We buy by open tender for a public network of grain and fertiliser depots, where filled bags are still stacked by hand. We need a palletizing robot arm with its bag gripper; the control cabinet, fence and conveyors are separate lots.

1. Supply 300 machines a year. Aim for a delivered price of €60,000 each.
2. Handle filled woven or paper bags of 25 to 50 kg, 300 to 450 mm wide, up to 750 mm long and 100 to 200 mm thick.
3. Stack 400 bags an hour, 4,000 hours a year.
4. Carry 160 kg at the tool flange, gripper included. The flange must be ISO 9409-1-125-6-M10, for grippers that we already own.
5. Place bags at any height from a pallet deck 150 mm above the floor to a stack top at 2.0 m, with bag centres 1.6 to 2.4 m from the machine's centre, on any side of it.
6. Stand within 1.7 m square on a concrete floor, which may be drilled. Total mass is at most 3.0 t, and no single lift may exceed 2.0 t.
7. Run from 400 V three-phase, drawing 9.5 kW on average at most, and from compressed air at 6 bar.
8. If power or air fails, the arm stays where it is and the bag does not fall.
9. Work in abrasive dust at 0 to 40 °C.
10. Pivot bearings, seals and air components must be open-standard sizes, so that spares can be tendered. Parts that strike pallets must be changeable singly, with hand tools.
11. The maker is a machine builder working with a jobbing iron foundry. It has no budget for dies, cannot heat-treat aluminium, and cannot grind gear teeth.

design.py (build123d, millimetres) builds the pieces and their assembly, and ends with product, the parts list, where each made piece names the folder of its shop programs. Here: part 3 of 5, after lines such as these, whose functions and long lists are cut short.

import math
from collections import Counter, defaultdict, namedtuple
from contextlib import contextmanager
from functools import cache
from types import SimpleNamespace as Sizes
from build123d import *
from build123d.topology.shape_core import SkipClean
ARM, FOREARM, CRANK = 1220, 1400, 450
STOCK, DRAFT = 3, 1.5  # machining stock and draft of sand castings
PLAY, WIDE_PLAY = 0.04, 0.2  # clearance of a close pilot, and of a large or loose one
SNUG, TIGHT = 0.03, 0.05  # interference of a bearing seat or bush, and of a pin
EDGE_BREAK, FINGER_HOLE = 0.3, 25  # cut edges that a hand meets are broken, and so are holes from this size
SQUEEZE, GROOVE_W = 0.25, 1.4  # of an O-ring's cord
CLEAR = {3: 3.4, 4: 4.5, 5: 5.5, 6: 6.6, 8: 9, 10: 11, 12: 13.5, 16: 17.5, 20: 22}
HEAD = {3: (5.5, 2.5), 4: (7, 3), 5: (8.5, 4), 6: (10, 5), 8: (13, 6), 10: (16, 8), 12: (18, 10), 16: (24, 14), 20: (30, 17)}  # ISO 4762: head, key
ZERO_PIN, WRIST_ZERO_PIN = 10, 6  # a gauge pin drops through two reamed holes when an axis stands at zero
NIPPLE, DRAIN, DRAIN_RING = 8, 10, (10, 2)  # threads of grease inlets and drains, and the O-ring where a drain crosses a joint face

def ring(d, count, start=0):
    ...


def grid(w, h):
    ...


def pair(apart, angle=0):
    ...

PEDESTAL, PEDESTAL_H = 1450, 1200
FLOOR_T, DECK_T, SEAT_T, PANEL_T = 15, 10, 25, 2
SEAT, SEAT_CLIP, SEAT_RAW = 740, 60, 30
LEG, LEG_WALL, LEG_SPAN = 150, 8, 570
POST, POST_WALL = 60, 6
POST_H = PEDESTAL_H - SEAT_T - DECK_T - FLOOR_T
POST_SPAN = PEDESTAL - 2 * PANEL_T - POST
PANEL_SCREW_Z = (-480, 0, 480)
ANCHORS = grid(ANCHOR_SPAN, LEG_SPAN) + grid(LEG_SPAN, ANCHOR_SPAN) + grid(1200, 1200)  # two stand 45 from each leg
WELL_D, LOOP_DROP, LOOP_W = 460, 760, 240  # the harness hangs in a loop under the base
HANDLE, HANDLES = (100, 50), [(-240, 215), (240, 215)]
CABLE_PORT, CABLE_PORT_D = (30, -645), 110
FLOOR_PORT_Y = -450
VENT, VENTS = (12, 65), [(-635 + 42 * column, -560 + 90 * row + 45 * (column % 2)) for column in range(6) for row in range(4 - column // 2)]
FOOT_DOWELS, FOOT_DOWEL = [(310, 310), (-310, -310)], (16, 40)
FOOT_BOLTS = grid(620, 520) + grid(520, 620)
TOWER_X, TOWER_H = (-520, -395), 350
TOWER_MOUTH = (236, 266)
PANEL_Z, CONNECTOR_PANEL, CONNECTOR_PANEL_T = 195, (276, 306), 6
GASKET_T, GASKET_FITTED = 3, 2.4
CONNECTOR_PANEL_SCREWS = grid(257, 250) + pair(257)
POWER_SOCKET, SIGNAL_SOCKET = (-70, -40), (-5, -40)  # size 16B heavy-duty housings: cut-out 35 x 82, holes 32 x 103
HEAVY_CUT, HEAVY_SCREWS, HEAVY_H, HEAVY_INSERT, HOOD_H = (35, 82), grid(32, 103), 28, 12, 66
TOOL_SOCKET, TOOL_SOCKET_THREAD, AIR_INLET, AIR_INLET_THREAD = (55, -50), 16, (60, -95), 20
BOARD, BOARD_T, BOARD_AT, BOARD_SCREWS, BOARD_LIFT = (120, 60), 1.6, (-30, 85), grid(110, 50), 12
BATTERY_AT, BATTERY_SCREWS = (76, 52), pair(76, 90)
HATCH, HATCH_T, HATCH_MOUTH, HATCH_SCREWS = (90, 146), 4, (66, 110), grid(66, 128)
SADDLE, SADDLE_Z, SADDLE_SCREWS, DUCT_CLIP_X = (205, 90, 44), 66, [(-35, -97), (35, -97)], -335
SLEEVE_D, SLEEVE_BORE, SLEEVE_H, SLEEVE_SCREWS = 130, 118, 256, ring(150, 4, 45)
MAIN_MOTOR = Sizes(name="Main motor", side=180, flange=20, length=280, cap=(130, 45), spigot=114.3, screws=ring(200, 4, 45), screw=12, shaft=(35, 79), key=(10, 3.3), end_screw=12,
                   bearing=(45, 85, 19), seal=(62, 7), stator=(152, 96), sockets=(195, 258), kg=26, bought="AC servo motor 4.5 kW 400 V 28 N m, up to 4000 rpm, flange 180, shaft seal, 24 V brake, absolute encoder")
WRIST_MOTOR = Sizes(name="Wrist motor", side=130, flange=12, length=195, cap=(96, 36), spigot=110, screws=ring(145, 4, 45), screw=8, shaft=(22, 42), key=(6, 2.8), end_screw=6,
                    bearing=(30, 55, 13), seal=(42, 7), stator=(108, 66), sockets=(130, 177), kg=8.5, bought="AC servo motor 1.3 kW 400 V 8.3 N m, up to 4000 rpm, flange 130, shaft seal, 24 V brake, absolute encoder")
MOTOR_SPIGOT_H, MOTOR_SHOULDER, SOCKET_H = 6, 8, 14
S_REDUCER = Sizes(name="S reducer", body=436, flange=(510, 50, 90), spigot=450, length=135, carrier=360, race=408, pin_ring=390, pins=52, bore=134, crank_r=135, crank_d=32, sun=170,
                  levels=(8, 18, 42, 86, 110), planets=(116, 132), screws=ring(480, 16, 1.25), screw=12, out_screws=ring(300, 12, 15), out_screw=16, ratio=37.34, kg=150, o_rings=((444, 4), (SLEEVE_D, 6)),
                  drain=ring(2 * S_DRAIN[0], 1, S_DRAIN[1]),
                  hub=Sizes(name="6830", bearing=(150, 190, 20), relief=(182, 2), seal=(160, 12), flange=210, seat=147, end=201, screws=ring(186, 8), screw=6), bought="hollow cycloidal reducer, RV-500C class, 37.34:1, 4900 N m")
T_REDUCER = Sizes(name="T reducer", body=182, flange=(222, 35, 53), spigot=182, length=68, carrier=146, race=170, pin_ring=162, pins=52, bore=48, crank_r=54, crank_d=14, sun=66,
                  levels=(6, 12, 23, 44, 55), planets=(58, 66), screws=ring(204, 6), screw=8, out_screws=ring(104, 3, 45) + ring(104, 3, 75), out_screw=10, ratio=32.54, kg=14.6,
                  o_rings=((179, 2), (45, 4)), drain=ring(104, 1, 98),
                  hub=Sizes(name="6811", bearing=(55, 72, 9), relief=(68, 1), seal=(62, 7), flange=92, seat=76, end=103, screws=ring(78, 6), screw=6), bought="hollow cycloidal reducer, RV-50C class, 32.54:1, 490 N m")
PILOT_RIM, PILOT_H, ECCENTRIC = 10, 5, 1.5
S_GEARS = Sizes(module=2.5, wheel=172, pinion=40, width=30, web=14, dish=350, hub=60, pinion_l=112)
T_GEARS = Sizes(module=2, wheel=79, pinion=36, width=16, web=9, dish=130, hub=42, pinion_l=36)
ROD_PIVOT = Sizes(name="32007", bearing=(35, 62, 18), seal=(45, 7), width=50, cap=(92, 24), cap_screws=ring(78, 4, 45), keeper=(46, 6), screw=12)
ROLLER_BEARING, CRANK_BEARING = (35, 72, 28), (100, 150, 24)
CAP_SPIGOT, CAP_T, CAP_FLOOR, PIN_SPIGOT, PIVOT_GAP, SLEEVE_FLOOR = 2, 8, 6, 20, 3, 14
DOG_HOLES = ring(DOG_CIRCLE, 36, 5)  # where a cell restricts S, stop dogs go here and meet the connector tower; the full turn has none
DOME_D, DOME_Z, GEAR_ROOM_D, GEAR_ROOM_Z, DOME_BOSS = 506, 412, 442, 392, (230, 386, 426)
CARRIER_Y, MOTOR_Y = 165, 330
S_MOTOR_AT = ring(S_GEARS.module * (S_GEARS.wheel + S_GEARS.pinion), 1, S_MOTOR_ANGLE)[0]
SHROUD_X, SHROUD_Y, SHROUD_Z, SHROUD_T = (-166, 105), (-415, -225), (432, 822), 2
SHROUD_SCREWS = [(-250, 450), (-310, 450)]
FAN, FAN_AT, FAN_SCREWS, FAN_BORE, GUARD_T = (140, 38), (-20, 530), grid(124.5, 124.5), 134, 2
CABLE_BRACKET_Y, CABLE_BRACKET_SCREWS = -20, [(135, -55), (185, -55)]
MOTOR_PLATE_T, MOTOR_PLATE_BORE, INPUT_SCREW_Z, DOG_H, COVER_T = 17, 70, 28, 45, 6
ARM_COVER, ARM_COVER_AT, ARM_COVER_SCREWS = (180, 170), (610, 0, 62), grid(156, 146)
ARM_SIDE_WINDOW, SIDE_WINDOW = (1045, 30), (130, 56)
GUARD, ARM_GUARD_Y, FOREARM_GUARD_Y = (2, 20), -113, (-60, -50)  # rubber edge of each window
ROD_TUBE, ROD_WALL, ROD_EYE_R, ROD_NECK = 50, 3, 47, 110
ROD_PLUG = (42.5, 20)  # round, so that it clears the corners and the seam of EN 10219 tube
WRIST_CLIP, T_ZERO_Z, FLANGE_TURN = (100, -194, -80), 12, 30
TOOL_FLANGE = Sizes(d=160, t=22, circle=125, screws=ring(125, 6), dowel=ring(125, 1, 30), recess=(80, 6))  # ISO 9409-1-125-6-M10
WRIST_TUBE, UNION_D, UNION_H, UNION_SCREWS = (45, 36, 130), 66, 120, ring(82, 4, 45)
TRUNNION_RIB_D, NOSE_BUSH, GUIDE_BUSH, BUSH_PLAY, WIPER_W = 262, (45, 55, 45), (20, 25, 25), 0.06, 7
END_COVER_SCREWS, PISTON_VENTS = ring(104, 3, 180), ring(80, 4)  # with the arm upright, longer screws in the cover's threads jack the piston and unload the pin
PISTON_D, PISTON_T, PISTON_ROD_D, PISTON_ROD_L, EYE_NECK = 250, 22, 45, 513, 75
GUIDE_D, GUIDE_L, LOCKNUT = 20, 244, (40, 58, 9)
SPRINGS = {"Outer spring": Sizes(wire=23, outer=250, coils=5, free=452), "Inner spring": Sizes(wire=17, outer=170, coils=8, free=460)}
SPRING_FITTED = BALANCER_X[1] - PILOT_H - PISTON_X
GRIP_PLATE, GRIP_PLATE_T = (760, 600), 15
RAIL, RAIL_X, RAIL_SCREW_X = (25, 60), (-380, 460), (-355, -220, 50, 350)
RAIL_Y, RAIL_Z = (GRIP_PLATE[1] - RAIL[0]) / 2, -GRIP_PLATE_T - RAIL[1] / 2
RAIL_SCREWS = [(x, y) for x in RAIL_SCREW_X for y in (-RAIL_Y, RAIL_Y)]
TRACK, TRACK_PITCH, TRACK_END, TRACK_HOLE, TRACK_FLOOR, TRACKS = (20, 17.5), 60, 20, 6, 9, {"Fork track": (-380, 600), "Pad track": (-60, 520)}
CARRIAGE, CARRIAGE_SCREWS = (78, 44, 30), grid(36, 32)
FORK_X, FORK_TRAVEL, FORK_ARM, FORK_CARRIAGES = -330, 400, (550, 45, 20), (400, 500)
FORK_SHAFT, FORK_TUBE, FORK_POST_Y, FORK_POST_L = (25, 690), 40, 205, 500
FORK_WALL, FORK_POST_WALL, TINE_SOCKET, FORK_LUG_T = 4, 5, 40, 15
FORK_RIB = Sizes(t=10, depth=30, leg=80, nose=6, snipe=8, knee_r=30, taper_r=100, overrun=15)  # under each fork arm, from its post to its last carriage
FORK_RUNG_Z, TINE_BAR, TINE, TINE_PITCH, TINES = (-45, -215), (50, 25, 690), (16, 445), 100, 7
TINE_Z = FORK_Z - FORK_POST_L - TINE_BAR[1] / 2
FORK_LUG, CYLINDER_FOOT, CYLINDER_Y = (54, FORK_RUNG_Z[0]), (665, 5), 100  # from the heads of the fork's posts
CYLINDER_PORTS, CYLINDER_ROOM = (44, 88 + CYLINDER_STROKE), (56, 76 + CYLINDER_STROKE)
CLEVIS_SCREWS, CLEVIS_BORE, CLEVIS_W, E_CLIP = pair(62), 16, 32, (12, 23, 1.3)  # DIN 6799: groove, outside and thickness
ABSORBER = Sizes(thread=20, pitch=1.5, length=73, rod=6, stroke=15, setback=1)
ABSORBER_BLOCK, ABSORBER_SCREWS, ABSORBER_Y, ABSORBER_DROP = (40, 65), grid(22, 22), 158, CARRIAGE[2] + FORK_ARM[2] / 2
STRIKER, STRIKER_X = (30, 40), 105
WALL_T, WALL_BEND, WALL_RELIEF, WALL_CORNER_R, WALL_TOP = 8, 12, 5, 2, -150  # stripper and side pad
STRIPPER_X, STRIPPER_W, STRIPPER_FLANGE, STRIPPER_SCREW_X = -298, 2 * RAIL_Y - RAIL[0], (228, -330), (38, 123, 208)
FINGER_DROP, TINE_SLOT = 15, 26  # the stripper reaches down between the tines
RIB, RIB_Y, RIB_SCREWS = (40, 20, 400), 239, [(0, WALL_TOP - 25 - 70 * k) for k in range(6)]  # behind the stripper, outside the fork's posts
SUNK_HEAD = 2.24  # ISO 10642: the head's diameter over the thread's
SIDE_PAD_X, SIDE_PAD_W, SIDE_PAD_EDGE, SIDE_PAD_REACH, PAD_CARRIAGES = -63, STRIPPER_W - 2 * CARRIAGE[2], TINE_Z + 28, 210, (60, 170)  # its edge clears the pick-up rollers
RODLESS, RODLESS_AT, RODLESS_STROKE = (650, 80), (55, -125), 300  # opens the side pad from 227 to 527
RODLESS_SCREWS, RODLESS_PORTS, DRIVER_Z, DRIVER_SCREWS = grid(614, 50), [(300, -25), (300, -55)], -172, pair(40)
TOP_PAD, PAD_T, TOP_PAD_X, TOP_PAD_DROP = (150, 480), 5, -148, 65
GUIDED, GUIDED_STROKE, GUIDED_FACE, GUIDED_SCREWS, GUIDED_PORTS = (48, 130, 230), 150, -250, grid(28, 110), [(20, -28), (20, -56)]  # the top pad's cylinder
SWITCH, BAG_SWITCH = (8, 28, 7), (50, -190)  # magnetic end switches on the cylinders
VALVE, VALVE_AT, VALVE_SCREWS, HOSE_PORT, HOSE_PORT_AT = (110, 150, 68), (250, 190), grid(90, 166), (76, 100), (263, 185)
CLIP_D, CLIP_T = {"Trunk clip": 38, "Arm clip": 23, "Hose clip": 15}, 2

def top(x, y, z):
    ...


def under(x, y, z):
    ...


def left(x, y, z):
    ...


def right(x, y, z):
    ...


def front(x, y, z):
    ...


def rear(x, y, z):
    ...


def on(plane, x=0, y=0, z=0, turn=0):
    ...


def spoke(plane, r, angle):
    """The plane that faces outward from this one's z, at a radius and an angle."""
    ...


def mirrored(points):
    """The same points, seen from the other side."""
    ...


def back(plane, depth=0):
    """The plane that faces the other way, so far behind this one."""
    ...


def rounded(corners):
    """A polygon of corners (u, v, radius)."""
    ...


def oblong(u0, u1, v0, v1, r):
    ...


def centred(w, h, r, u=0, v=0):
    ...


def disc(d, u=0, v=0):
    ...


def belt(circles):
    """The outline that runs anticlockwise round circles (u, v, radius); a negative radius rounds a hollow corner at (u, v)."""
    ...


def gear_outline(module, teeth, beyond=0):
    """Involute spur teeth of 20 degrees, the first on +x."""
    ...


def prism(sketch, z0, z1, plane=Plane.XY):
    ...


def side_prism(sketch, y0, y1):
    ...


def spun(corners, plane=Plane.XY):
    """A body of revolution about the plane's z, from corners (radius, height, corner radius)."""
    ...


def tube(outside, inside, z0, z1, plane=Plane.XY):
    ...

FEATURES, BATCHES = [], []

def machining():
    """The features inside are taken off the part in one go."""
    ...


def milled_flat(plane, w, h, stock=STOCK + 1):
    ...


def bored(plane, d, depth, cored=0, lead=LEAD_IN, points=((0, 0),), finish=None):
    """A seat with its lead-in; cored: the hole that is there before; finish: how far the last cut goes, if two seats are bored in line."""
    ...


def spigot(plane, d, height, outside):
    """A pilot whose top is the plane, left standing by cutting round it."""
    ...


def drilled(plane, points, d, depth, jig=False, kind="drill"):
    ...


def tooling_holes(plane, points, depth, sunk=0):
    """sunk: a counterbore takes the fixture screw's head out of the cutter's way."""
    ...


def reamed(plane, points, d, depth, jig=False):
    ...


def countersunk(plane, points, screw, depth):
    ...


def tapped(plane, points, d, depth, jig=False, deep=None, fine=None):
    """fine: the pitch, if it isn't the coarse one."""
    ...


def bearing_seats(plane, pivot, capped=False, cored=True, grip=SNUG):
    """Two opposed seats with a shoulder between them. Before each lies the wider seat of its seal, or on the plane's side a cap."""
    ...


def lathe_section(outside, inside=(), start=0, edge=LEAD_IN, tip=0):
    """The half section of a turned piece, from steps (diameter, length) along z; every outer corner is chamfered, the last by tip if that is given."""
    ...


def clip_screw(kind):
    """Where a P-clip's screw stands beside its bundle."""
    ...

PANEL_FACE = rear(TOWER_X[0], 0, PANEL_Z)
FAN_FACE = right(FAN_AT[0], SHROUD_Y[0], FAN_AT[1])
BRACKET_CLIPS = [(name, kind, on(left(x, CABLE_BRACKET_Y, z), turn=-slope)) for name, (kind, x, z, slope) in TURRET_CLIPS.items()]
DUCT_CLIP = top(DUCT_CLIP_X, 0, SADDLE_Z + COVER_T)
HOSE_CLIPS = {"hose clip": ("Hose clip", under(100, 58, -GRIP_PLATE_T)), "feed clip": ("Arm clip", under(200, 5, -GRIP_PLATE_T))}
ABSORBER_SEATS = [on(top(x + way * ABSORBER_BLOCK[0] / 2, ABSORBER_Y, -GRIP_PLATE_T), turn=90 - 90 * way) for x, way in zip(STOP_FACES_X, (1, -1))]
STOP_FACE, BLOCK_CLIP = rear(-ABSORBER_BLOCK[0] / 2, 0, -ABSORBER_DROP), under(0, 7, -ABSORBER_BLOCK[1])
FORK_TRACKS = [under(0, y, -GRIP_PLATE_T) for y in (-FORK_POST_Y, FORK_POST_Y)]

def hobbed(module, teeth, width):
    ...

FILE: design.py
def make_s_gear():
    gears, hub = S_GEARS, S_REDUCER.hub
    face, web = top(0, 0, gears.width), top(0, 0, gears.web)
    with BuildPart() as gear, machining():
        extrude(gear_outline(gears.module, gears.wheel), gears.width)
        tooling_holes(face, ring(gears.dish + 28, 4), gears.width + 1)
        bored(face, gears.dish, gears.width - gears.web, hub.bearing[0] - 2 * STOCK)
        bored(web, hub.bearing[0] + TIGHT, gears.web + 0.5, hub.bearing[0] - 2 * STOCK)
        drilled(web, hub.screws, CLEAR[hub.screw], gears.web + 0.5, jig=True)
    return gear.part


def make_t_gear():
    gears, hub = T_GEARS, T_REDUCER.hub
    with BuildPart() as gear:
        revolve(lathe_section([(gears.module * (gears.wheel + 2), gears.width)], [(hub.bearing[0] + TIGHT, gears.web), (gears.dish, gears.width - gears.web)]), Axis.Z)
        hobbed(gears.module, gears.wheel, gears.width)
        drilled(top(0, 0, gears.web), hub.screws, CLEAR[hub.screw], gears.web + 0.5)
    return gear.part


def make_pinion(gears, motor):
    tip_d, width, bore = gears.module * (gears.pinion + 2), gears.width + 4, motor.shaft[0]
    with BuildPart() as pinion:
        revolve(lathe_section([(tip_d, width), (gears.hub, gears.pinion_l - width)], [(bore, gears.pinion_l)]), Axis.Z)
        hobbed(gears.module, gears.pinion, width)
        extrude(oblong(0, bore / 2 + motor.key[1], -motor.key[0] / 2, motor.key[0] / 2, 0), gears.pinion_l, mode=Mode.SUBTRACT)  # DIN 6885 keyway
    return pinion.part


def make_s_pinion():
    return make_pinion(S_GEARS, MAIN_MOTOR)


def make_t_pinion():
    return make_pinion(T_GEARS, WRIST_MOTOR)


def make_cable_sleeve():
    with BuildPart() as sleeve:
        revolve(lathe_section([(168, CAP_T), (SLEEVE_D - WIDE_PLAY, SLEEVE_H)], [(SLEEVE_BORE, SLEEVE_H + CAP_T)], -CAP_T, 1.5), Axis.Z)
        drilled(under(0, 0, -CAP_T), SLEEVE_SCREWS, CLEAR[6], CAP_T + 0.5)
    return sleeve.part


def make_wrist_tube():
    d, bore, length = WRIST_TUBE
    with BuildPart() as piece:
        revolve(lathe_section([(d + TIGHT, 21), (d - PLAY, length - 21)], [(bore, length)]), Axis.Z)
    return piece.part


def make_tool_flange():
    (recess_d, recess_h), face = TOOL_FLANGE.recess, under(0, 0, 0)
    with BuildPart() as flange:
        revolve(lathe_section([(TOOL_FLANGE.d, TOOL_FLANGE.t - PILOT_H), (T_REDUCER.carrier - 2 * PILOT_RIM - PLAY, PILOT_H)], [(recess_d, recess_h), (WRIST_TUBE[0], TOOL_FLANGE.t - recess_h)]), Axis.Z)
        bored(face, 18, 11, lead=0, points=T_REDUCER.out_screws)
        drilled(face.offset(-11), T_REDUCER.out_screws, CLEAR[10], TOOL_FLANGE.t - 10)
        tapped(face, TOOL_FLANGE.screws, 10, TOOL_FLANGE.t + 3, jig=True)
        reamed(face, TOOL_FLANGE.dowel, 10, 12)
        bored(face, 15, recess_h, lead=0, points=mirrored(T_REDUCER.drain))
        tapped(face.offset(-recess_h), mirrored(T_REDUCER.drain), DRAIN, 12, jig=True, deep=TOOL_FLANGE.t - recess_h + 1)
        reamed(spoke(top(0, 0, T_ZERO_Z), TOOL_FLANGE.d / 2, 180 - FLANGE_TURN), [(0, 0)], WRIST_ZERO_PIN, 8, jig=True)
    return flange.part


# ======== Levelling rods: square tube with welded eyes ========
def rod_eye_outline():
    with BuildSketch() as outline:
        Circle(ROD_EYE_R)
        Rectangle(ROD_NECK + ROD_PLUG[1], ROD_TUBE, align=(Align.MIN, Align.CENTER))
        fillet(vertices().group_by(Axis.X)[-2], 16)
    return outline.face()


def make_rod_eye():
    """The pivot is z, with the capped side up; the neck points along x. The tube butts on its shoulder, and the seats are bored to the rod's centres after welding."""
    half, outline = ROD_PIVOT.width / 2, rod_eye_outline()
    with BuildPart() as eye:
        extrude(outline, half, both=True)
        spigot(front(ROD_NECK + ROD_PLUG[1], 0, 0), *ROD_PLUG, ROD_TUBE + 40)
        bearing_seats(top(0, 0, half), ROD_PIVOT, capped=True, cored=False)
    return eye.part


def make_box_tube(side, wall, length):
    """Square tube to EN 10219, along z."""
    with BuildPart() as piece:
        extrude(centred(side, side, 2 * wall), length)
        extrude(centred(side - 2 * wall, side - 2 * wall, wall), length, mode=Mode.SUBTRACT)
    return piece.part


def make_rod_tube(centres):
    with BuildPart() as piece:
        add(make_box_tube(ROD_TUBE, ROD_WALL, centres - 2 * ROD_NECK))
        drilled(front(ROD_TUBE / 2, 0, 80), [(0, 0)], 4, ROD_WALL + 1)  # vent for welding
    return piece.part


def make_lower_rod():
    return make_rod_tube(ARM)


def make_upper_rod():
    return make_rod_tube(FOREARM)


# ======== Inside the balancer ========
def make_piston():
    inner = SPRINGS["Inner spring"]
    with BuildPart() as piston:
        revolve(lathe_section([(PISTON_D, PISTON_T), (inner.outer - 2 * inner.wire - 3, 12)], [(40, PISTON_T), (PISTON_ROD_D + 5, 12)], -PISTON_T), Axis.Z)
        drilled(under(0, 0, -PISTON_T), PISTON_VENTS, 12, PISTON_T + 13)
    return piston.part


def make_piston_rod():
    """z = 0 is the shoulder for the piston; M40 x 1.5 behind it, M24 in front."""
    tail = PISTON_T + LOCKNUT[2] + 1
    with BuildPart() as rod:
        revolve(lathe_section([(40, LOCKNUT[2] + 5), (40 - PLAY, PISTON_T - 4), (PISTON_ROD_D - PLAY, PISTON_ROD_L), (20, 6), (24, 24)], [(GUIDE_BUSH[1], 245), (0, tail + PISTON_ROD_L + 30 - 245)], -tail), Axis.Z)
    return rod.part


def spring_eye_outline():
    return belt([(0, 0, 46), (4 - EYE_NECK, 19, 4), (4 - EYE_NECK, -19, 4)])


def make_spring_eye():
    half = ROLLER_BEARING[2] / 2 + 3
    with BuildPart() as eye:
        extrude(spring_eye_outline(), half, both=True)
        bored(top(0, 0, half), ROLLER_BEARING[1] - 8, 2 * half + 0.5, lead=0)
        bored(top(0, 0, half), ROLLER_BEARING[1] - TIGHT, 2 * half - 3, ROLLER_BEARING[1] - 8)
        tapped(rear(-EYE_NECK, 0, 0), [(0, 0)], 24, 48)
    return eye.part


def make_bush(bore, d, length):
    """Pressing closes its bore by 0.025, which leaves the rod 0.075 of play."""
    with BuildPart() as bush:
        revolve(lathe_section([(d + SNUG, length)], [(bore + BUSH_PLAY, length)], edge=0.5), Axis.Z)
    return bush.part


def make_guide_rod():
    with BuildPart() as rod:
        revolve(lathe_section([(GUIDE_D - PLAY, GUIDE_L)]), Axis.Z)
        tapped(under(0, 0, 0), [(0, 0)], 10, 20)
    return rod.part


def make_end_cover():
    with BuildPart() as cover:
        with BuildSketch():
            Circle(40)
            with PolarLocations(26, 3, 180):
                SlotCenterToCenter(52, 26)
            fillet([v for v in vertices() if abs(math.hypot(v.X, v.Y) - 40) < 0.01 and abs(v.Y) > 1], 10)
            with Locations(*END_COVER_SCREWS):
                Circle(CLEAR[6] / 2, mode=Mode.SUBTRACT)
            Circle(CLEAR[10] / 2, mode=Mode.SUBTRACT)
        extrude(amount=COVER_T)
    return cover.part


def make_spring(name):
    with BuildPart() as spring:
        add(tube(SPRINGS[name].outer, SPRINGS[name].outer - 2 * SPRINGS[name].wire, 0, SPRING_FITTED))
    return spring.part


def make_outer_spring():
    return make_spring("Outer spring")


def make_inner_spring():
    return make_spring("Inner spring")


# ======== Plates and sheet ========
def make_plate(outline, t, holes=(), windows=()):
    """A flat piece on z = 0; holes: (diameter, points)."""
    with BuildPart() as plate:
        with BuildSketch():
            add(outline)
            for d, points in holes:
                with Locations(*points):
                    Circle(d / 2, mode=Mode.SUBTRACT)
            for window in windows:
                add(window, mode=Mode.SUBTRACT)
        extrude(amount=t)
    return plate.part


def break_edges(sheet, t):
    """Breaks the outline and the openings of a flat or folded piece on both sides; what it was before is listed as its blank."""
    FEATURES.append(Sizes(kind="blank", shape=sheet.part))
    sides = sheet.faces().filter_by(lambda face: face.area > 0.6 * t * sum(edge.length for edge in face.edges()))
    rims = [edge for edge, count in Counter(edge for side in sides for edge in side.edges()).items() if count == 1]
    chamfer([edge for edge in rims if not edge.is_closed or 2 * edge.radius >= FINGER_HOLE], EDGE_BREAK)


def make_dressed_plate(outline, t, holes=(), windows=()):
    with BuildPart() as plate:
        add(make_plate(outline, t, holes, windows))
        break_edges(plate, t)
    return plate.part


def make_floor_plate():
    return make_dressed_plate(centred(PEDESTAL, PEDESTAL, 6), FLOOR_T, [(CLEAR[20], ANCHORS), (160, [(CABLE_PORT[0], FLOOR_PORT_Y)])])


def make_deck():
    return make_dressed_plate(centred(PEDESTAL, PEDESTAL, 6), DECK_T, [(26, FOOT_BOLTS), (WELL_D + 20, [(0, 0)]), (CABLE_PORT_D, [CABLE_PORT])], [centred(*VENT, 5, *at) for at in VENTS])


def seat_outline():
    a, b = SEAT / 2, SEAT / 2 - SEAT_CLIP
    return rounded([(x, y, 15) for x, y in ((a, b), (b, a), (-b, a), (-a, b), (-a, -b), (-b, -a), (b, -a), (a, -b))])


def make_seat_plate():
    """Faced, tapped and reamed for the base's two dowels after welding."""
    face = top(0, 0, SEAT_T)
    with BuildPart() as seat:
        add(make_plate(seat_outline(), SEAT_RAW, [(WELL_D, [(0, 0)])]))
        tooling_holes(top(0, 0, SEAT_RAW), grid(400, 400), SEAT_RAW + 1, 12)
        milled_flat(face, SEAT + 20, SEAT + 20, SEAT_RAW - SEAT_T)
        reamed(face, FOOT_DOWELS, FOOT_DOWEL[0], FOOT_DOWEL[0], jig=True)
        tapped(face, FOOT_BOLTS, 20, SEAT_T + 5, jig=True)
        break_edges(seat, SEAT_T)
    return seat.part


def make_leg():
    return make_box_tube(LEG, LEG_WALL, POST_H)


def make_post():
    with BuildPart() as post:
        add(make_box_tube(POST, POST_WALL, POST_H))
        for face in (front(POST / 2, 0, POST_H / 2), right(0, -POST / 2, POST_H / 2)):
            tapped(face, [(0, z) for z in PANEL_SCREW_Z], 6, POST_WALL + 3)
    return post.part


def panel_screws():
    return [(x, z) for x, _ in pair(POST_SPAN) for z in PANEL_SCREW_Z]


def make_side_panel(windows=()):
    return make_dressed_plate(centred(PEDESTAL - 2 * PANEL_T - 2, POST_H - 12, 2), PANEL_T, [(8, panel_screws())], windows)


def make_door_panel():
    return make_side_panel([centred(*HANDLE, 5, *at) for at in HANDLES])


def make_connector_panel():
    face, sockets = top(0, 0, CONNECTOR_PANEL_T), (POWER_SOCKET, SIGNAL_SOCKET)
    windows = [centred(*HEAVY_CUT, 2, *at) for at in sockets] + [centred(*HATCH_MOUTH, 8, *BATTERY_AT)]
    with BuildPart() as panel:
        add(make_plate(centred(*CONNECTOR_PANEL, 10), CONNECTOR_PANEL_T, [(CLEAR[6], CONNECTOR_PANEL_SCREWS), (TOOL_SOCKET_THREAD + 0.5, [TOOL_SOCKET]), (AIR_INLET_THREAD + 0.5, [AIR_INLET])], windows))
        for at in sockets:
            tapped(on(face, *at), HEAVY_SCREWS, 4, CONNECTOR_PANEL_T + 2)
        tapped(on(face, *BATTERY_AT), HATCH_SCREWS, 4, CONNECTOR_PANEL_T + 2)
        tapped(on(face, *BOARD_AT), BOARD_SCREWS, 3, CONNECTOR_PANEL_T + 1)
        tapped(face, SADDLE_SCREWS, 6, CONNECTOR_PANEL_T + 2)
        break_edges(panel, CONNECTOR_PANEL_T)
    return panel.part


def make_battery_hatch():
    """Carries the battery, which is changed without loosening the harness."""
    with BuildPart() as hatch:
        add(make_plate(centred(*HATCH, 8), HATCH_T, [(CLEAR[4], HATCH_SCREWS)]))
        tapped(top(0, 0, HATCH_T), BATTERY_SCREWS, 4, HATCH_T + 2)
    return hatch.part


def make_hatch_gasket():
    return make_plate(centred(*HATCH, 8), GASKET_T, [(CLEAR[4], HATCH_SCREWS)], [centred(*HATCH_MOUTH, 8)])


def make_arm_cover():
    with BuildPart() as cover:
        add(make_plate(centred(*ARM_COVER, 12), COVER_T, [(CLEAR[6], ARM_COVER_SCREWS)]))
        tapped(under(0, 0, 0), clip_screw("Arm clip"), 6, COVER_T + 2)
    return cover.part


def bend(t, length, plane, r=None):
    """A square bend about the plane's z, between its +x and +y; the inside radius is t, if no other is given."""
    r = r or t
    return plane * Solid.revolve(Plane.XZ * oblong(r, r + t, 0, length, 0), 90, Axis.Z)


def make_cable_bracket():
    """Holds the harness over the S axis and leads it up to the shoulder."""
    t, y, z = COVER_T, CABLE_BRACKET_Y, DOME_BOSS[2] + 4
    with BuildPart() as bracket:
        add(side_prism(rounded([(115, z + 2 * t, 0), (200, z + 2 * t, 0), (200, 585, 40), (284, 768, 8), (238, 788, 8), (140, 620, 40), (140, 485, 15), (-20, 485, 6), (-20, z + 20, 6),
                                (115, z + 20, 3)]), y - t, y))
        add(bend(t, 85, Plane((200, y - 2 * t, z + 2 * t), x_dir=(0, 1, 0), z_dir=(-1, 0, 0))))
        add(prism(rounded([(115, y - 2 * t, 0), (115, y - 52, 6), (200, y - 52, 6), (200, y - 2 * t, 0)]), z, z + t))
        with Locations(*[(*p, z + t) for p in CABLE_BRACKET_SCREWS]):
            Hole(CLEAR[8] / 2)
        for _, kind, place in BRACKET_CLIPS:
            tapped(place, clip_screw(kind), 6, t + 2)
    return bracket.part


def make_harness_saddle():
    """Reaches from the connector panel into the duct and holds the fixed end of the harness."""
    (length, w, h), t, x, z = SADDLE, COVER_T, TOWER_X[0] - GASKET_FITTED, SADDLE_Z
    with BuildPart() as saddle:
        add(prism(rounded([(x + 2 * t, -w / 2, 0), (x + length, -w / 2, 10), (x + length, w / 2, 10), (x + 2 * t, w / 2, 0)]), z, z + t))
        add(bend(t, w, on(right(x + 2 * t, w / 2, z + 2 * t), turn=180)))
        add(prism(rounded([(-w / 2, z + 2 * t, 0), (w / 2, z + 2 * t, 0), (w / 2, z + h, 4), (-w / 2, z + h, 4)]), x, x + t, Plane.YZ))
        tips = [(SIGNAL_SOCKET[0] + u, SIGNAL_SOCKET[1] + v) for u, v in HEAVY_SCREWS if v < 0]  # room behind the socket's screws
        with Locations(*[on(PANEL_FACE, *p, GASKET_FITTED) for p in SADDLE_SCREWS + tips]):
            Hole(CLEAR[6] / 2, t)
        tapped(DUCT_CLIP, clip_screw("Trunk clip"), 6, t + 2)
    return saddle.part


def make_panel_gasket():
    return make_plate(centred(*CONNECTOR_PANEL, 10), GASKET_T, [(CLEAR[6], CONNECTOR_PANEL_SCREWS)], [centred(*TOWER_MOUTH, 15)])


def make_motor_shroud():
    """Outer wall, with the rear wall and the lid folded from it."""
    (x0, x1), (y0, y1), (z0, z1), t = SHROUD_X, SHROUD_Y, SHROUD_Z, SHROUD_T
    lid = (x0 + 4 * t, 36)
    neck = [(lid[1], z1 - 3 * t, t), (lid[1], z1 - 2 * t, 0), (lid[0], z1 - 2 * t, 0), (lid[0], z1 - 4 * t, 2 * t), (x0 + 2 * t, z1 - 4 * t, 0)]  # the bends end in round reliefs
    with BuildPart() as shroud:
        add(side_prism(rounded([(x0 + 2 * t, z0, 0), (x1, z0, 8), (x1, z1 - 90, 8), *neck]), y0, y0 + t))
        add(bend(t, z1 - z0 - 4 * t, on(top(x0 + 2 * t, y0 + 2 * t, z0), turn=180)))
        add(prism(rounded([(y0 + 2 * t, z0, 0), (y1, z0, 6), (y1, z1 - 4 * t, 6), (y0 + 2 * t, z1 - 4 * t, 0)]), x0, x0 + t, Plane.YZ))
        add(bend(t, lid[1] - lid[0], on(front(lid[0], y0 + 2 * t, z1 - 2 * t), turn=90)))
        add(prism(rounded([(lid[0], y0 + 2 * t, 0), (lid[1], y0 + 2 * t, 0), (lid[1], y1, 6), (lid[0], y1, 6)]), z1 - t, z1))
        with Locations((S_MOTOR_AT[0] + 10, -305, z1)):
            Hole(55, t)
        add(side_prism(centred(130, 110, 15, S_MOTOR_AT[0] + 30, 715), y0 - 1, y0 + t + 1), mode=Mode.SUBTRACT)
        with Locations(FAN_FACE):
            Hole(FAN_BORE / 2, t)
            with Locations(*FAN_SCREWS):
                Hole(CLEAR[4] / 2, t)
        with Locations(*[rear(x0, y, z) for y, z in SHROUD_SCREWS]):
            Hole(CLEAR[6] / 2, t)
        break_edges(shroud, t)
    return shroud.part


def zone_dog_outline():
    return oblong(315, -TOWER_X[1] - 6, -45, 45, 8)


def make_zone_dog():
    """Flags the home sector to the switch on the connector tower."""
    with BuildPart() as dog:
        extrude(zone_dog_outline(), DOG_H)
        drilled(top(0, 0, DOG_H), [DOG_HOLES[0], DOG_HOLES[-1]], CLEAR[10], DOG_H + 0.5)
    return dog.part


def make_battery_board():
    return make_plate(centred(*BOARD, 0), BOARD_T, [(3.2, BOARD_SCREWS)])


# ======== Gripper ========
def track_screws(name):
    start, length = TRACKS[name]
    return [(x, 0) for x in range(start + TRACK_END, start + length, TRACK_PITCH)]


def carriage_screws(places):
    return [(x + u, v) for x in places for u, v in CARRIAGE_SCREWS]

def make_gripper_plate():
    face, below = top(0, 0, 0), top(0, 0, -GRIP_PLATE_T)
    flange = on(face, turn=FLANGE_TURN)
    with BuildPart() as plate:
        with Locations(below):
            add(make_plate(centred(*GRIP_PLATE, 15), GRIP_PLATE_T, windows=[centred(*HOSE_PORT, 15, *HOSE_PORT_AT)]))
        drilled(flange, TOOL_FLANGE.screws, CLEAR[10], GRIP_PLATE_T + 1, jig=True)
        drilled(flange, T_REDUCER.drain, 15, GRIP_PLATE_T + 1, jig=True)
        for centre, points in (((0, 0), RAIL_SCREWS), ((TOP_PAD_X, 0), GUIDED_SCREWS), (RODLESS_AT, RODLESS_SCREWS), *(((seat.origin.X, ABSORBER_Y), ABSORBER_SCREWS) for seat in ABSORBER_SEATS)):
            drilled(on(face, *centre), points, CLEAR[8], GRIP_PLATE_T + 1, jig=True)
        bored(face, TOOL_FLANGE.recess[0], GRIP_PLATE_T + 0.5, TOOL_FLANGE.recess[0] - 2 * STOCK)
        reamed(face, ring(TOOL_FLANGE.circle, 1), 10, 9)
        tapped(on(face, *VALVE_AT), VALVE_SCREWS, 6, GRIP_PLATE_T + 2, jig=True)
        for track in FORK_TRACKS:
            tapped(back(track, GRIP_PLATE_T), track_screws("Fork track"), 5, GRIP_PLATE_T + 2, jig=True)
        tapped(on(face, FORK_X + CYLINDER_FOOT[0], CYLINDER_Y), CLEVIS_SCREWS, 8, GRIP_PLATE_T + 3, jig=True)
        for kind, seat in HOSE_CLIPS.values():
            tapped(seat, clip_screw(kind), 6, GRIP_PLATE_T + 2, jig=True)
        break_edges(plate, GRIP_PLATE_T)
    return plate.part


def make_centring_ring():
    d, depth = TOOL_FLANGE.recess
    with BuildPart() as piece:
        revolve(lathe_section([(d + TIGHT, GRIP_PLATE_T), (d - PLAY, depth - 1)], [(48, GRIP_PLATE_T + depth - 1)], -GRIP_PLATE_T), Axis.Z)
    return piece.part


def make_gripper_rail():
    """Tapped right through for stripper and track, so that it serves on either side."""
    w, h = RAIL
    with BuildPart() as rail, machining():
        extrude(oblong(*RAIL_X, -w / 2, w / 2, 0), h / 2, both=True)
        tapped(top(0, 0, h / 2), [(x, 0) for x in RAIL_SCREW_X], 8, 20)
        tapped(right(0, -w / 2, 0), track_screws("Pad track"), 5, w + 2, jig=True)
        tapped(right(STRIPPER_X, -w / 2, 0), [(x, 0) for x in STRIPPER_SCREW_X], 10, w + 3, jig=True)
    return rail.part


def make_fork_arm():
    """Welded on a post's head; it reaches forward to two carriages."""
    length, w, t = FORK_ARM
    with BuildPart() as arm:
        extrude(oblong(-FORK_TUBE / 2, length - FORK_TUBE / 2, -w / 2, w / 2, 0), t)
        drilled(top(0, 0, t), carriage_screws(FORK_CARRIAGES), CLEAR[5], t + 1)
    return arm.part


def make_fork_rib():
    """Stands in the corner between a post and its arm, clear of their weld, and is welded to both."""
    r = FORK_RIB
    first, last = (x - FORK_TUBE / 2 for x in FORK_CARRIAGES)
    end = last + r.overrun
    with BuildPart() as rib:
        extrude(rounded([(r.snipe, 0, 0), (0, -r.snipe, 0), (0, -r.leg, 0), (r.nose, -r.leg, 0), (r.nose, -r.depth, r.knee_r),
                         (first, -r.depth, r.taper_r), (end, -r.nose, 0), (end, 0, 0)]), r.t / 2, both=True)
    return rib.part


def make_striker():
    """Welded to the inner side of the left fork arm."""
    with BuildPart() as striker:
        extrude(centred(*STRIKER, 0), FORK_ARM[2])
    return striker.part


def make_absorber_block():
    """Hangs from z = 0 and ends the fork's travel with its rear face; the thread below takes a hose clip."""
    side, height = ABSORBER_BLOCK
    with BuildPart() as block:
        extrude(centred(side, side, 0), -height)
        tapped(top(0, 0, 0), ABSORBER_SCREWS, 8, 19)
        tapped(STOP_FACE, [(0, 0)], ABSORBER.thread, side + 4, fine=ABSORBER.pitch)
        tapped(BLOCK_CLIP, clip_screw("Hose clip"), 6, 12)
    return block.part


def make_round_bar(d, length):
    with BuildPart() as bar:
        extrude(disc(d), length)
    return bar.part


def make_fork_shaft():
    return make_round_bar(*FORK_SHAFT)


def make_tine():
    """Its root slides into the tine bar and is drawn home by one screw, so that it keeps its temper and can be changed alone."""
    d, length = TINE
    with BuildPart() as tine:
        revolve(lathe_section([(d - PLAY, length)], tip=3), Axis.Z)
        tapped(under(0, 0, 0), [(0, 0)], 8, 18)
    return tine.part


def make_fork_post():
    with BuildPart() as post:
        add(make_box_tube(FORK_TUBE, FORK_POST_WALL, FORK_POST_L))
        drilled(right(0, -FORK_TUBE / 2, FORK_POST_L + FORK_RUNG_Z[0]), [(0, 0)], FORK_SHAFT[0], FORK_TUBE + 1)
    return post.part


def make_fork_rung():
    return make_box_tube(FORK_TUBE, FORK_WALL, 2 * FORK_POST_Y - FORK_TUBE)


def tine_places():
    return [TINE_PITCH * (k - (TINES - 1) / 2) for k in range(TINES)]


def make_tine_bar():
    """Solid, and wider than the posts, which are welded to it all round. Its sockets are bored after welding."""
    w, h, length = TINE_BAR
    face, sockets = front(w / 2, 0, 0), [(y, 0) for y in tine_places()]
    with BuildPart() as bar:
        extrude(centred(w, length, 0), h / 2, both=True)
        drilled(face, sockets, CLEAR[8], w + 1, jig=True)
        bored(face, TINE[0], TINE_SOCKET, lead=0, points=sockets)
    return bar.part


def make_fork_lug():
    """Around the rod's pin, welded to the top rung."""
    root = FORK_TUBE / 2 - FORK_LUG[0]
    with BuildPart() as lug:
        extrude(rounded([(root, -16, 0), (16, -16, 15), (16, 16, 15), (root, 16, 0)]), FORK_LUG_T / 2, both=True)
        reamed(top(0, 0, FORK_LUG_T / 2), [(0, 0)], CLEVIS_BORE, FORK_LUG_T + 2)
    return lug.part


def make_wall(w, bottom, flange, hole_d, holes):
    """A web on x = 0, with a gusset folded toward +x at each side; flange: the gusset's reach and its lower end; holes: from the rails' middle."""
    t, heel, (reach, foot), head = WALL_T, WALL_BEND + WALL_T, flange, -GRIP_PLATE_T - 3
    gusset = rounded([(heel, foot, 0), (heel + 50, foot, 10), (reach, head - 60, 15), (reach, head, 6),
                      (heel + WALL_CORNER_R, head, 6), (heel + WALL_CORNER_R, WALL_TOP, WALL_CORNER_R), (heel, WALL_TOP, 0)])
    edge = w / 2 - heel
    hem = [(edge - WALL_RELIEF - 1, bottom, WALL_RELIEF), (edge - WALL_RELIEF - 1, foot, WALL_RELIEF)] if bottom < foot else []  # a round relief where the bend ends
    with BuildPart() as wall:
        add(prism(rounded([(0, bottom, 0), *hem, (edge, foot, 0), (edge, WALL_TOP, 0), (0, WALL_TOP, 0)]), 0, t, Plane.YZ))
        add(bend(t, WALL_TOP - foot, on(top(heel, w / 2 - heel, foot), turn=90), WALL_BEND))
        add(side_prism(gusset, w / 2 - t, w / 2))
        with Locations(*[left(x, w / 2, RAIL_Z + z) for x, z in holes]):
            Hole(hole_d / 2, t)
        mirror(about=Plane.XZ)
    return wall.part


def make_stripper():
    """Holds the bag back as the comb is drawn out through its slots. Its gussets end above the thickest bag."""
    with BuildPart() as stripper:
        add(make_wall(STRIPPER_W, TINE_Z - FINGER_DROP, STRIPPER_FLANGE, CLEAR[10], [(x, 0) for x in STRIPPER_SCREW_X]))
        with BuildSketch(Plane.YZ), Locations(*[(y, TINE_Z - FINGER_DROP) for y in tine_places()[1:-1]]):
            SlotCenterToCenter(2 * FINGER_DROP, TINE_SLOT, 90)
        extrude(amount=WALL_T, mode=Mode.SUBTRACT)
        for y in (-RIB_Y, RIB_Y):
            countersunk(front(WALL_T, y, 0), RIB_SCREWS, 6, WALL_T + 1)
        break_edges(stripper, WALL_T)
    return stripper.part


def make_stripper_rib():
    """Backs the stripper's free web against the side pad, and carries that load up to the gussets."""
    depth, w, length = RIB
    with BuildPart() as rib:
        extrude(Plane.XY.offset(WALL_TOP) * oblong(-depth, 0, -w / 2, w / 2, 0), -length)
        tapped(front(0, 0, 0), RIB_SCREWS, 6, 15)
    return rib.part


def make_side_pad():
    with BuildPart() as pad:
        add(make_wall(SIDE_PAD_W, SIDE_PAD_EDGE, (SIDE_PAD_REACH, SIDE_PAD_EDGE), TRACK_HOLE, carriage_screws(PAD_CARRIAGES)))
        with Locations(front(WALL_T, RODLESS_AT[1], DRIVER_Z)), Locations(*DRIVER_SCREWS):
            Hole(CLEAR[8] / 2, WALL_T)
        break_edges(pad, WALL_T)
    return pad.part


def make_top_pad():
    return make_dressed_plate(centred(*TOP_PAD, 30), PAD_T, [(CLEAR[8], GUIDED_SCREWS)])


# ======== Bought parts ========
def make_screw(d, length):
    head, key = HEAD[d]
    with BuildPart() as screw:
        add(spun([(0, -length), (d / 2 - 0.1 * min(d, 6), -length), (d / 2, 0.1 * min(d, 6) - length), (d / 2, 0), (head / 2, 0), (head / 2, 0.9 * d), (head / 2 - 0.1 * d, d), (0, d)]))
        with BuildSketch(Plane.XY.offset(d)):
            RegularPolygon(key / 2, 6, major_radius=False)
        extrude(amount=-0.55 * d, mode=Mode.SUBTRACT)
    return screw.part


def make_sunk_screw(d, length):
    head = SUNK_HEAD * d
    with BuildPart() as screw:
        add(spun([(0, -length), (0.4 * d, -length), (d / 2, 0.1 * d - length), (d / 2, (d - head) / 2), (head / 2, 0), (0, 0)]))
        with BuildSketch():
            RegularPolygon(d / 3, 6, major_radius=False)
        extrude(amount=-0.44 * d, mode=Mode.SUBTRACT)
    return screw.part


def make_round(*corners):
    with BuildPart() as piece:
        add(spun(corners))
    return piece.part


def make_ring(bore, d, width, z=0):
    return make_round((bore / 2, z), (d / 2, z), (d / 2, z + width), (bore / 2, z + width))


def make_bearing_rings(bore, d, width, taper=0, proud=0):
    """Inner ring with its rollers, and outer ring; the inner ring's broad face is z = 0, unless it stands proud. All but tapered races are hollow, and hold the rings together."""
    r0, r1 = (bore / 2 + (d - bore) / 2 * share for share in (0.55 + taper, 0.55 - taper))
    race = [(r0, 0), (r1, width)] if taper else [(r0, 0), (r0 + (d - bore) / 8, width / 2, width / 2), (r1, width)]
    lips = [(r0, -proud), (r1, width + proud)] if proud else []
    inner = make_round((bore / 2, -proud), *lips[:1], *race, *lips[1:], (bore / 2, width + proud))
    return inner, make_round((d / 2, 0), (d / 2, width), *((r + 0.05, *rest) for r, *rest in race[::-1]))


def make_lip_seal(shaft, d, width, play=PLAY):
    # The lip is drawn as it lies on its shaft, without its garter spring
    r, lip = (shaft - play) / 2, (d - shaft) / 8
    return make_round((r + lip / 2, 0), (d / 2, 0), (d / 2, width), (d / 2 - lip, width), (d / 2 - lip, width / 3), (r + 1.5 * lip, width / 3), (r + lip, 0.9 * width), (r, 0.9 * width), (r, 0.6 * width))


def make_o_ring(bore, cord):
    with BuildPart() as o_ring:
        Torus((bore + cord) / 2, cord / 2)
    return o_ring.part


def face_groove(bore, cord):
    """For an O-ring in a face at z = 0, with the height of the ring's middle."""
    depth = cord * (1 - SQUEEZE)
    return tube(bore + cord * (1 + GROOVE_W), bore + cord * (1 - GROOVE_W), 0, depth), depth - cord / 2


def ring_seats(r):
    """The grooves in a reducer's case and carrier, each with the height of its O-ring's middle."""
    def radial(bore, cord, z):
        return tube(bore + 2 * cord * (1 - SQUEEZE), bore, z, z + GROOVE_W * cord), z + GROOVE_W * cord / 2

    outer, (bore, cord) = r.o_rings
    if r.hub:
        return radial(*outer, r.flange[2] + 5), radial(bore, cord, 0)
    return radial(*outer, r.length - GROOVE_W * outer[1]), face_groove(bore, cord)


def motor_parts(m):
    """The parts of a servo motor: its flange is z = 0, the shaft points up and the sockets to -y."""
    (cap_d, cap_l), (shaft_d, shaft_l), (journal_d, race_d, race_w), (stator_d, air_gap) = m.cap, m.shaft, m.bearing, m.stator
    tail = cap_l - m.length
    brake, winding = (tail + 4, tail + 0.14 * m.length), (tail + 0.16 * m.length + race_w + 4, -m.flange - race_w)
    races, seal_z = [-2 - race_w, winding[0] - 4 - race_w], MOTOR_SPIGOT_H - m.seal[1]
    with BuildPart() as housing:
        extrude(centred(m.side, m.side, 12), -m.flange)
        with BuildSketch():
            add(centred(m.side - 2, m.side - 2, 0))
            chamfer(vertices(), 0.31 * m.side + (6 if m.side < 150 else 0))
            with PolarLocations(m.side / 2, 4), Locations(*pair(0.2 * m.side, 90)):
                Rectangle(8, 6, mode=Mode.SUBTRACT)
        extrude(amount=tail + 0.2 * m.length)
        add(prism(centred(m.side, m.side, m.side / 2 - 2), tail, tail + 0.2 * m.length))
        add(spun([(0, -m.length), (cap_d / 2, -m.length, 12), (cap_d / 2, tail), (0, tail)]))
        add(prism(oblong(-16, 16, -m.side / 2, 0, 3), 4 - m.length, tail))
        add([tube(0.35 * cap_d, 0, -m.length - 4, -m.length), *(tube(7, 0, -3, 0, top(*p, -m.length)) for p in ring(cap_d - 34, 4, 45))])  # encoder lid and its screws
        add([tube(10, 0, -5, 0, top(*p, tail)) for p in ring((m.side + cap_d) / 2, 4, 45)])  # tie bolts
        add([tube(CLEAR[m.screw], 0, -m.flange, 0, top(*p, 0)) for p in m.screws], mode=Mode.SUBTRACT)
        add(tube(m.spigot - PLAY, 0, 0, MOTOR_SPIGOT_H))
        add(tube(m.spigot + 1, m.spigot - 3, 1.5, 4), mode=Mode.SUBTRACT)
        add(tube(m.seal[0], 0, seal_z, MOTOR_SPIGOT_H), mode=Mode.SUBTRACT)  # for the DIN 3760 seal that keeps the reducer's grease from winding and brake
        for z, d in zip(m.sockets, (26, 20)):
            add(tube(d, 0, -4, SOCKET_H, right(0, -m.side / 2, -z)))
            add(tube(d - 3, d - 7, 2, SOCKET_H, right(0, -m.side / 2, -z)), mode=Mode.SUBTRACT)
        for d, z0, z1 in [(journal_d + 1, tail - 1, MOTOR_SPIGOT_H), (stator_d, *winding), (stator_d - 10, *brake), (cap_d - 12, 6 - m.length, tail), *((race_d, z, z + race_w) for z in races)]:
            add(tube(d, 0, z0, z1), mode=Mode.SUBTRACT)
    with BuildPart() as rotor:
        for d, z0, z1 in [(shaft_d - PLAY / 2, 0, shaft_l), (journal_d, tail + 2, MOTOR_SHOULDER), (air_gap - 2, winding[0] + 14, winding[1] - 14), (12, tail - 20, tail + 2)]:
            add(tube(d, 0, z0, z1))
        add(prism(oblong(0, shaft_d / 2 + m.key[1] - 0.3, -m.key[0] / 2, m.key[0] / 2, 0), MOTOR_SHOULDER + 4, shaft_l - 3))
        add(tube(m.end_screw, 0, shaft_l - 2.5 * m.end_screw, shaft_l), mode=Mode.SUBTRACT)
    r0, r1, (z0, z1) = air_gap / 2, stator_d / 2, winding
    stator = make_round((r0 + 3, z0 + 2, 4), (r1 - 6, z0 + 2, 4), (r1 - 6, z0 + 14), (r1, z0 + 14), (r1, z1 - 14), (r1 - 6, z1 - 14), (r1 - 6, z1 - 2, 4), (r0 + 3, z1 - 2, 4),
                        (r0 + 3, z1 - 14), (r0, z1 - 14), (r0, z0 + 14), (r0 + 3, z0 + 14))
    return {"housing": (housing.part, [Pos()]), "stator": (stator, [Pos()]), "rotor": (rotor.part, [Pos()]),
            "bearing": (make_ring(journal_d + PLAY, race_d, race_w), [Pos(0, 0, z) for z in races]),
            "brake": (make_ring(journal_d + 1, stator_d - 10, brake[1] - brake[0] - 3, brake[0] + 3), [Pos()]),
            "encoder": (make_ring(13, 0.55 * cap_d, 24, tail - 24), [Pos()]),
            "lip seal": (make_lip_seal(journal_d, *m.seal, play=0), [Pos(0, 0, seal_z)]),
            "spigot ring": (make_ring(m.spigot - 3, m.spigot, 2, 1.75), [Pos()])}


def reducer_parts(r):
    """The parts of a two-stage cycloidal reducer, on its output face. Teeth are left off and the discs' lobes stand clear of the pins."""
    seal, first, low, high, last = r.levels
    flange_d, flange_z0, flange_z1 = r.flange
    planet_d, pin_d, disc_t = 2 * r.crank_r - r.sun - 1, r.pin_ring / 36, (high - low - 3) / 2
    cranks, post_d = ring(2 * r.crank_r, 3), (r.carrier - r.bore) / 4 if r.hub else 76
    posts = ring(2 * r.crank_r if r.hub else 184, 3, 60)
    (case_groove, _), (carrier_groove, _) = ring_seats(r)
    play = WIDE_PLAY if r.body > 250 else PLAY
    with BuildPart() as case:
        add(tube(r.body - play, r.race, seal, flange_z0))
        add(tube(flange_d, r.race, flange_z0, flange_z1))
        if r.spigot:
            add(tube(r.spigot - play, r.race, flange_z1, r.length))
        with BuildSketch(Plane.XY.offset(low)):
            Circle(r.race / 2 + 1)
            Circle(r.pin_ring / 2, mode=Mode.SUBTRACT)
            with PolarLocations(r.pin_ring / 2, r.pins):
                Circle(pin_d / 2)
        extrude(amount=high - low)
        with Locations(*[(x, y, flange_z1) for x, y in r.screws]):
            Hole(CLEAR[r.screw] / 2)
        add(case_groove, mode=Mode.SUBTRACT)
    with BuildPart() as carrier:
        add(tube(r.carrier - PLAY, r.bore, 0, low))
        add(tube(r.carrier - PLAY, r.carrier - 2 * PILOT_RIM, 1 - PILOT_H, 0))
        add([tube(post_d - 2, 0, low, high, top(*p, 0)) for p in posts])
        add(tube(r.carrier - PLAY, r.bore, high, last + 2))
        add([tube(r.crank_d, 0, 2, last + 2, top(*p, 0)) for p in cranks] + [carrier_groove], mode=Mode.SUBTRACT)
        if r.hub:
            add(tube(r.hub.bearing[1], 0, last + 2 - r.hub.bearing[2], last + 2), mode=Mode.SUBTRACT)
            add([tube(r.out_screw, 0, 0, 2 * r.out_screw, top(*p, 0)) for p in r.out_screws], mode=Mode.SUBTRACT)
            with Locations(*r.drain):
                add([tube(7, 0, 0, low), face_groove(*DRAIN_RING)[0]], mode=Mode.SUBTRACT)
        else:
            add([tube(planet_d + 3, 0, 0, r.planets[1], top(*p, 0)) for p in cranks], mode=Mode.SUBTRACT)
            add([tube(CLEAR[r.out_screw], 0, 0, last + 2, top(*p, 0)) for p in r.out_screws], mode=Mode.SUBTRACT)
    with BuildPart() as lobed:
        tip = r.pin_ring / 2 - pin_d / 2 - ECCENTRIC - 0.3
        with BuildSketch():
            Circle(tip)
            with PolarLocations(tip + 0.45 * pin_d, r.pins - 1):
                Circle(0.85 * pin_d, mode=Mode.SUBTRACT)
            for d, points in ((r.bore + 4 * ECCENTRIC, [(0, 0)]), (r.crank_d + 4 * ECCENTRIC, cranks), (post_d + 2 * ECCENTRIC, posts)):
                with Locations(*points):
                    Circle(d / 2, mode=Mode.SUBTRACT)
        extrude(amount=disc_t)
    discs = [Pos(ECCENTRIC, 0, low + 1), Pos(-ECCENTRIC, 0, low + 2 + disc_t)]
    with BuildPart() as crankshaft:
        add(tube(r.crank_d, 0, 2, max(last, r.planets[1])))
        add(tube(planet_d, 0, *r.planets))
        add([tube(r.crank_d + 4 * ECCENTRIC, 0, 0, disc_t, Plane(place)) for place in discs])
    with BuildPart() as input_gear:
        if r.hub:
            add(tube(r.hub.bearing[0] + 0.02, r.bore, last + 2 - r.hub.bearing[2], r.hub.end))
            add(tube(r.sun, r.bore, last + 2, r.length + 1))
            add(tube(r.hub.flange, r.bore, r.planets[1] + 1, r.hub.seat))
            add([tube(r.hub.screw, 0, r.planets[1], r.hub.seat, top(*p, 0)) for p in r.hub.screws], mode=Mode.SUBTRACT)
        else:
            end, (shaft_d, shaft_l), (key_w, key_h) = MOTOR_Y - CARRIER_Y, MAIN_MOTOR.shaft, MAIN_MOTOR.key
            add(tube(r.sun, CLEAR[12], r.planets[0], end - shaft_l))
            add(tube(r.bore - 4, CLEAR[12], end - shaft_l - 8, end - MOTOR_SHOULDER))
            add(tube(shaft_d, 0, end - shaft_l, end), mode=Mode.SUBTRACT)
            add(prism(oblong(0, shaft_d / 2 + key_h, -key_w / 2, key_w / 2, 0), end - shaft_l, end), mode=Mode.SUBTRACT)
            add(tube(19, 0, 0, INPUT_SCREW_Z), mode=Mode.SUBTRACT)
    parts = {"case": (case.part, [Pos()]), "carrier": (carrier.part, [Pos()]), "input gear": (input_gear.part, [Pos()]), "disc": (lobed.part, discs),
             "eccentric": (crankshaft.part, [Pos(*p) for p in cranks]), "main bearing": (make_ring(r.carrier, r.race, low - first), [Pos(0, 0, first), Pos(0, 0, high)]),
             "lip seal": (make_lip_seal(r.carrier, r.race, first - seal - 1), [Pos(0, 0, seal)])}
    if r.hub:
        parts["input bearing"] = (make_ring(r.hub.bearing[0] + PLAY, *r.hub.bearing[1:]), [Pos(0, 0, last + 2 - r.hub.bearing[2])])
    return parts


def make_clip(kind):
    """DIN 3016 P-clip on z = 0, round a bundle along x."""
    r, (_, screw) = CLIP_D[kind] / 2, clip_screw(kind)[0]
    with BuildPart() as clip:
        add(tube(2 * r + 2 * CLIP_T, 2 * r, -8, 8, front(0, 0, r + CLIP_T + 0.5)))
        extrude(rounded([(-7.5, 0, 0), (7.5, 0, 0), (7.5, screw + 8, 5), (-7.5, screw + 8, 5)]), CLIP_T)
        with Locations((0, screw, CLIP_T)):
            Hole(CLEAR[6] / 2, CLIP_T)
    return clip.part


def make_hex_fitting(thread, length, flats, height, bore=0, nose=()):
    """A screwed fitting: thread below z = 0, hexagon above it, then round steps (diameter, length)."""
    with BuildPart() as fitting:
        with BuildSketch():
            RegularPolygon(flats / 2, 6, major_radius=False)
        extrude(amount=height)
        add(tube(thread, 0, -length, 0))
        for d, step in nose:
            add(tube(d, 0, height, height + step))
            height += step
        if bore:
            add(tube(bore, 0, -length, height), mode=Mode.SUBTRACT)
    return fitting.part


def make_drain_plug():
    with BuildPart() as plug:
        add(spun([(0, -8), (DRAIN / 2, -8), (DRAIN / 2, 0), (7, 0), (7, 3), (0, 3)]))
        with BuildSketch(Plane.XY.offset(3)):
            RegularPolygon(2.5, 6, major_radius=False)
        extrude(amount=-5, mode=Mode.SUBTRACT)
    return plug.part


def make_buffer(d, height):
    return make_round((0, -15), (5, -15), (5, 0), (d / 2, 0), (d / 2 - 2, height, 4), (0, height))


def make_dowel(d, length):
    return make_round((0, 0), (d / 2 - 1, 0), (d / 2, 1), (d / 2, length - 1), (d / 2 - 1, length), (0, length))


def make_edge_guard():
    """Lines a cable window; its lips are left off"""
    w, h = SIDE_WINDOW
    return make_plate(centred(w, h, h / 2 - 2), GUARD[1], windows=[centred(w - 2 * GUARD[0], h - 2 * GUARD[0], h / 2 - 2 - GUARD[0])])


def make_spacer():
    with BuildPart() as spacer:
        add(make_hex_fitting(3, 3, 5.5, BOARD_LIFT))
        add(tube(3, 0, BOARD_LIFT - 8, BOARD_LIFT), mode=Mode.SUBTRACT)
    return spacer.part


def make_nut(thread, flats, height, collar=0):
    with BuildPart() as nut:
        with BuildSketch():
            RegularPolygon(flats / 2, 6, major_radius=False)
            Circle(thread / 2, mode=Mode.SUBTRACT)
        extrude(amount=height)
        if collar:
            add(tube(flats - 0.4, thread, height, height + collar))
    return nut.part


def make_locknut():
    with BuildPart() as nut:
        add(make_ring(*LOCKNUT))
        with PolarLocations(LOCKNUT[1] / 2, 4):
            Box(5, 6, 3 * LOCKNUT[2], mode=Mode.SUBTRACT)
    return nut.part


def make_eye_bolt():
    with BuildPart() as bolt:
        add(spun([(0, -30), (10, -30), (10, 0), (20, 0), (20, 8), (12, 14), (0, 14)]))
        with Locations(front(0, 0, 36)):
            Torus(28, 8)
    return bolt.part


def make_handle():
    with BuildPart() as handle:
        extrude(centred(HANDLE[0] + 14, HANDLE[1] + 14, 8), 3)
        extrude(centred(*HANDLE, 5), -24)
        add(prism(centred(HANDLE[0] - 6, HANDLE[1] - 6, 4), -21, 3), mode=Mode.SUBTRACT)
    return handle.part


def make_fan():
    """Behind the wall at z = 0."""
    side, depth = FAN
    with BuildPart() as fan:
        extrude(centred(side, side, 10), -depth)
        add(tube(FAN_BORE, 56, -depth, 0), mode=Mode.SUBTRACT)
        with Locations((0, 0, -depth / 2)), PolarLocations(side / 3 - 1, 5):
            Box(side / 3, 30, 1.5, rotation=(35, 0, 0))
        add([tube(CLEAR[4], 0, -depth, 0, top(*p, 0)) for p in FAN_SCREWS], mode=Mode.SUBTRACT)
    return fan.part


def make_fan_guard():
    with BuildPart() as guard:
        with BuildSketch():
            for r in range(68, 15, -8):
                Circle(r)
                Circle(r - 2, mode=Mode.SUBTRACT)
            Circle(12)
            for angle in (45, 135):
                Rectangle(2 * math.hypot(*FAN_SCREWS[0]), 4, rotation=angle)
            with Locations(*FAN_SCREWS):
                Circle(6)
                Circle(CLEAR[4] / 2, mode=Mode.SUBTRACT)
        extrude(amount=GUARD_T)
    return guard.part


def make_flanged_box(flange, box, screws, screw):
    """A unit in a box (w, d, h) on a flange (w, d, t) at z = 0."""
    with BuildPart() as unit:
        extrude(centred(*box[:2], 5), box[2])
        fillet(unit.edges().group_by(Axis.Z)[-1], 3)
        add(make_plate(centred(*flange[:2], 4), flange[2], [(CLEAR[screw], screws)]))
    return unit.part


def make_heavy_socket():
    with BuildPart() as socket:
        add(make_flanged_box((43, 113, 4), (42, 92, HEAVY_H), HEAVY_SCREWS, 4))
        extrude(centred(HEAVY_CUT[0] - 1, HEAVY_CUT[1] - 1, 2), -HEAVY_INSERT)
        add(prism(centred(*HEAVY_CUT, 2), HEAVY_H - HEAVY_INSERT, HEAVY_H), mode=Mode.SUBTRACT)
    return socket.part


def make_heavy_hood():
    with BuildPart() as hood:
        extrude(centred(43, 93, 6), HOOD_H - 16)
        fillet(hood.edges().group_by(Axis.Z)[-1], 5)
        extrude(centred(*HEAVY_CUT, 2), -HEAVY_INSERT)
        add(tube(32, 0, HOOD_H - 16, HOOD_H))
        add([tube(8, 0, -26, 26, front(0, y, 10)) for y in (-22, 22)])
    return hood.part


def make_union_body():
    with BuildPart() as body:
        add(make_plate(disc(94), 6, [(CLEAR[5], UNION_SCREWS)]))
        add(spun([(0, 0), (UNION_D / 2, 0), (UNION_D / 2, UNION_H, 6), (0, UNION_H)]))
        add(tube(WRIST_TUBE[1] + 0.1, 0, 0, UNION_H - 10), mode=Mode.SUBTRACT)
    return body.part


def track_section(grow=0):
    """A profile rail's section, with the waist that its carriage grips."""
    w, h = TRACK[0] / 2 + grow, TRACK[1] + grow
    side = [(w, 0), (w, 6), (w - 2.5, 8.5), (w - 2.5, 11), (w, 13.5), (w, h)]
    return rounded([(y, z, 0) for y, z in side] + [(-y, z, 0) for y, z in side[::-1]])


def make_track(name):
    start, length = TRACKS[name]
    with BuildPart() as track:
        add(prism(track_section(), start, start + length, Plane.YZ))
        with Locations(top(0, 0, TRACK[1])), Locations(*track_screws(name)):
            CounterBoreHole(TRACK_HOLE / 2, 4.75, TRACK[1] - TRACK_FLOOR)
    return track.part


def make_carriage():
    """On the face that its track stands on. Its balls are left off"""
    length, w, h = CARRIAGE
    with BuildPart() as carriage:
        add(prism(centred(length - 26, w, 0), 4.5, h))
        add(prism(centred(length, w - 1, 2), 4.5, h - 1))
        add(prism(track_section(2 * PLAY), -length, length, Plane.YZ), mode=Mode.SUBTRACT)
        add([tube(5, 0, h - 7, h, top(*p, 0)) for p in CARRIAGE_SCREWS], mode=Mode.SUBTRACT)
    return carriage.part


def end_switch(plane):
    return prism(centred(*SWITCH[:2], 2), -2, SWITCH[2], plane)


def make_cylinder_barrel():
    """A round cylinder of bore 50, along z from its rear pivot; ports and end switches toward +y."""
    z0, z1 = CYLINDER_ROOM
    with BuildPart() as barrel:
        add(spun([(0, 32), (29, 32, 2), (29, z0), (27, z0), (27, z1), (29, z1), (29, z1 + 24, 2), (20, z1 + 24), (20, z1 + 48), (0, z1 + 48)]))
        add(side_prism(rounded([(-16, -16, 15), (16, -16, 15), (16, 34, 0), (-16, 34, 0)]), -10.5, 10.5))
        add([tube(17, 0, 26, 40, left(0, 0, z)) for z in CYLINDER_PORTS] + [end_switch(left(0, 27, z)) for z in (z0 + 16, z1 - 16)])
        add([tube(CLEVIS_BORE, 0, -11, 11, left(0, 0, 0)), tube(50, 0, z0, z1), tube(20.1, 0, z0, z1 + 49)], mode=Mode.SUBTRACT)
    return barrel.part
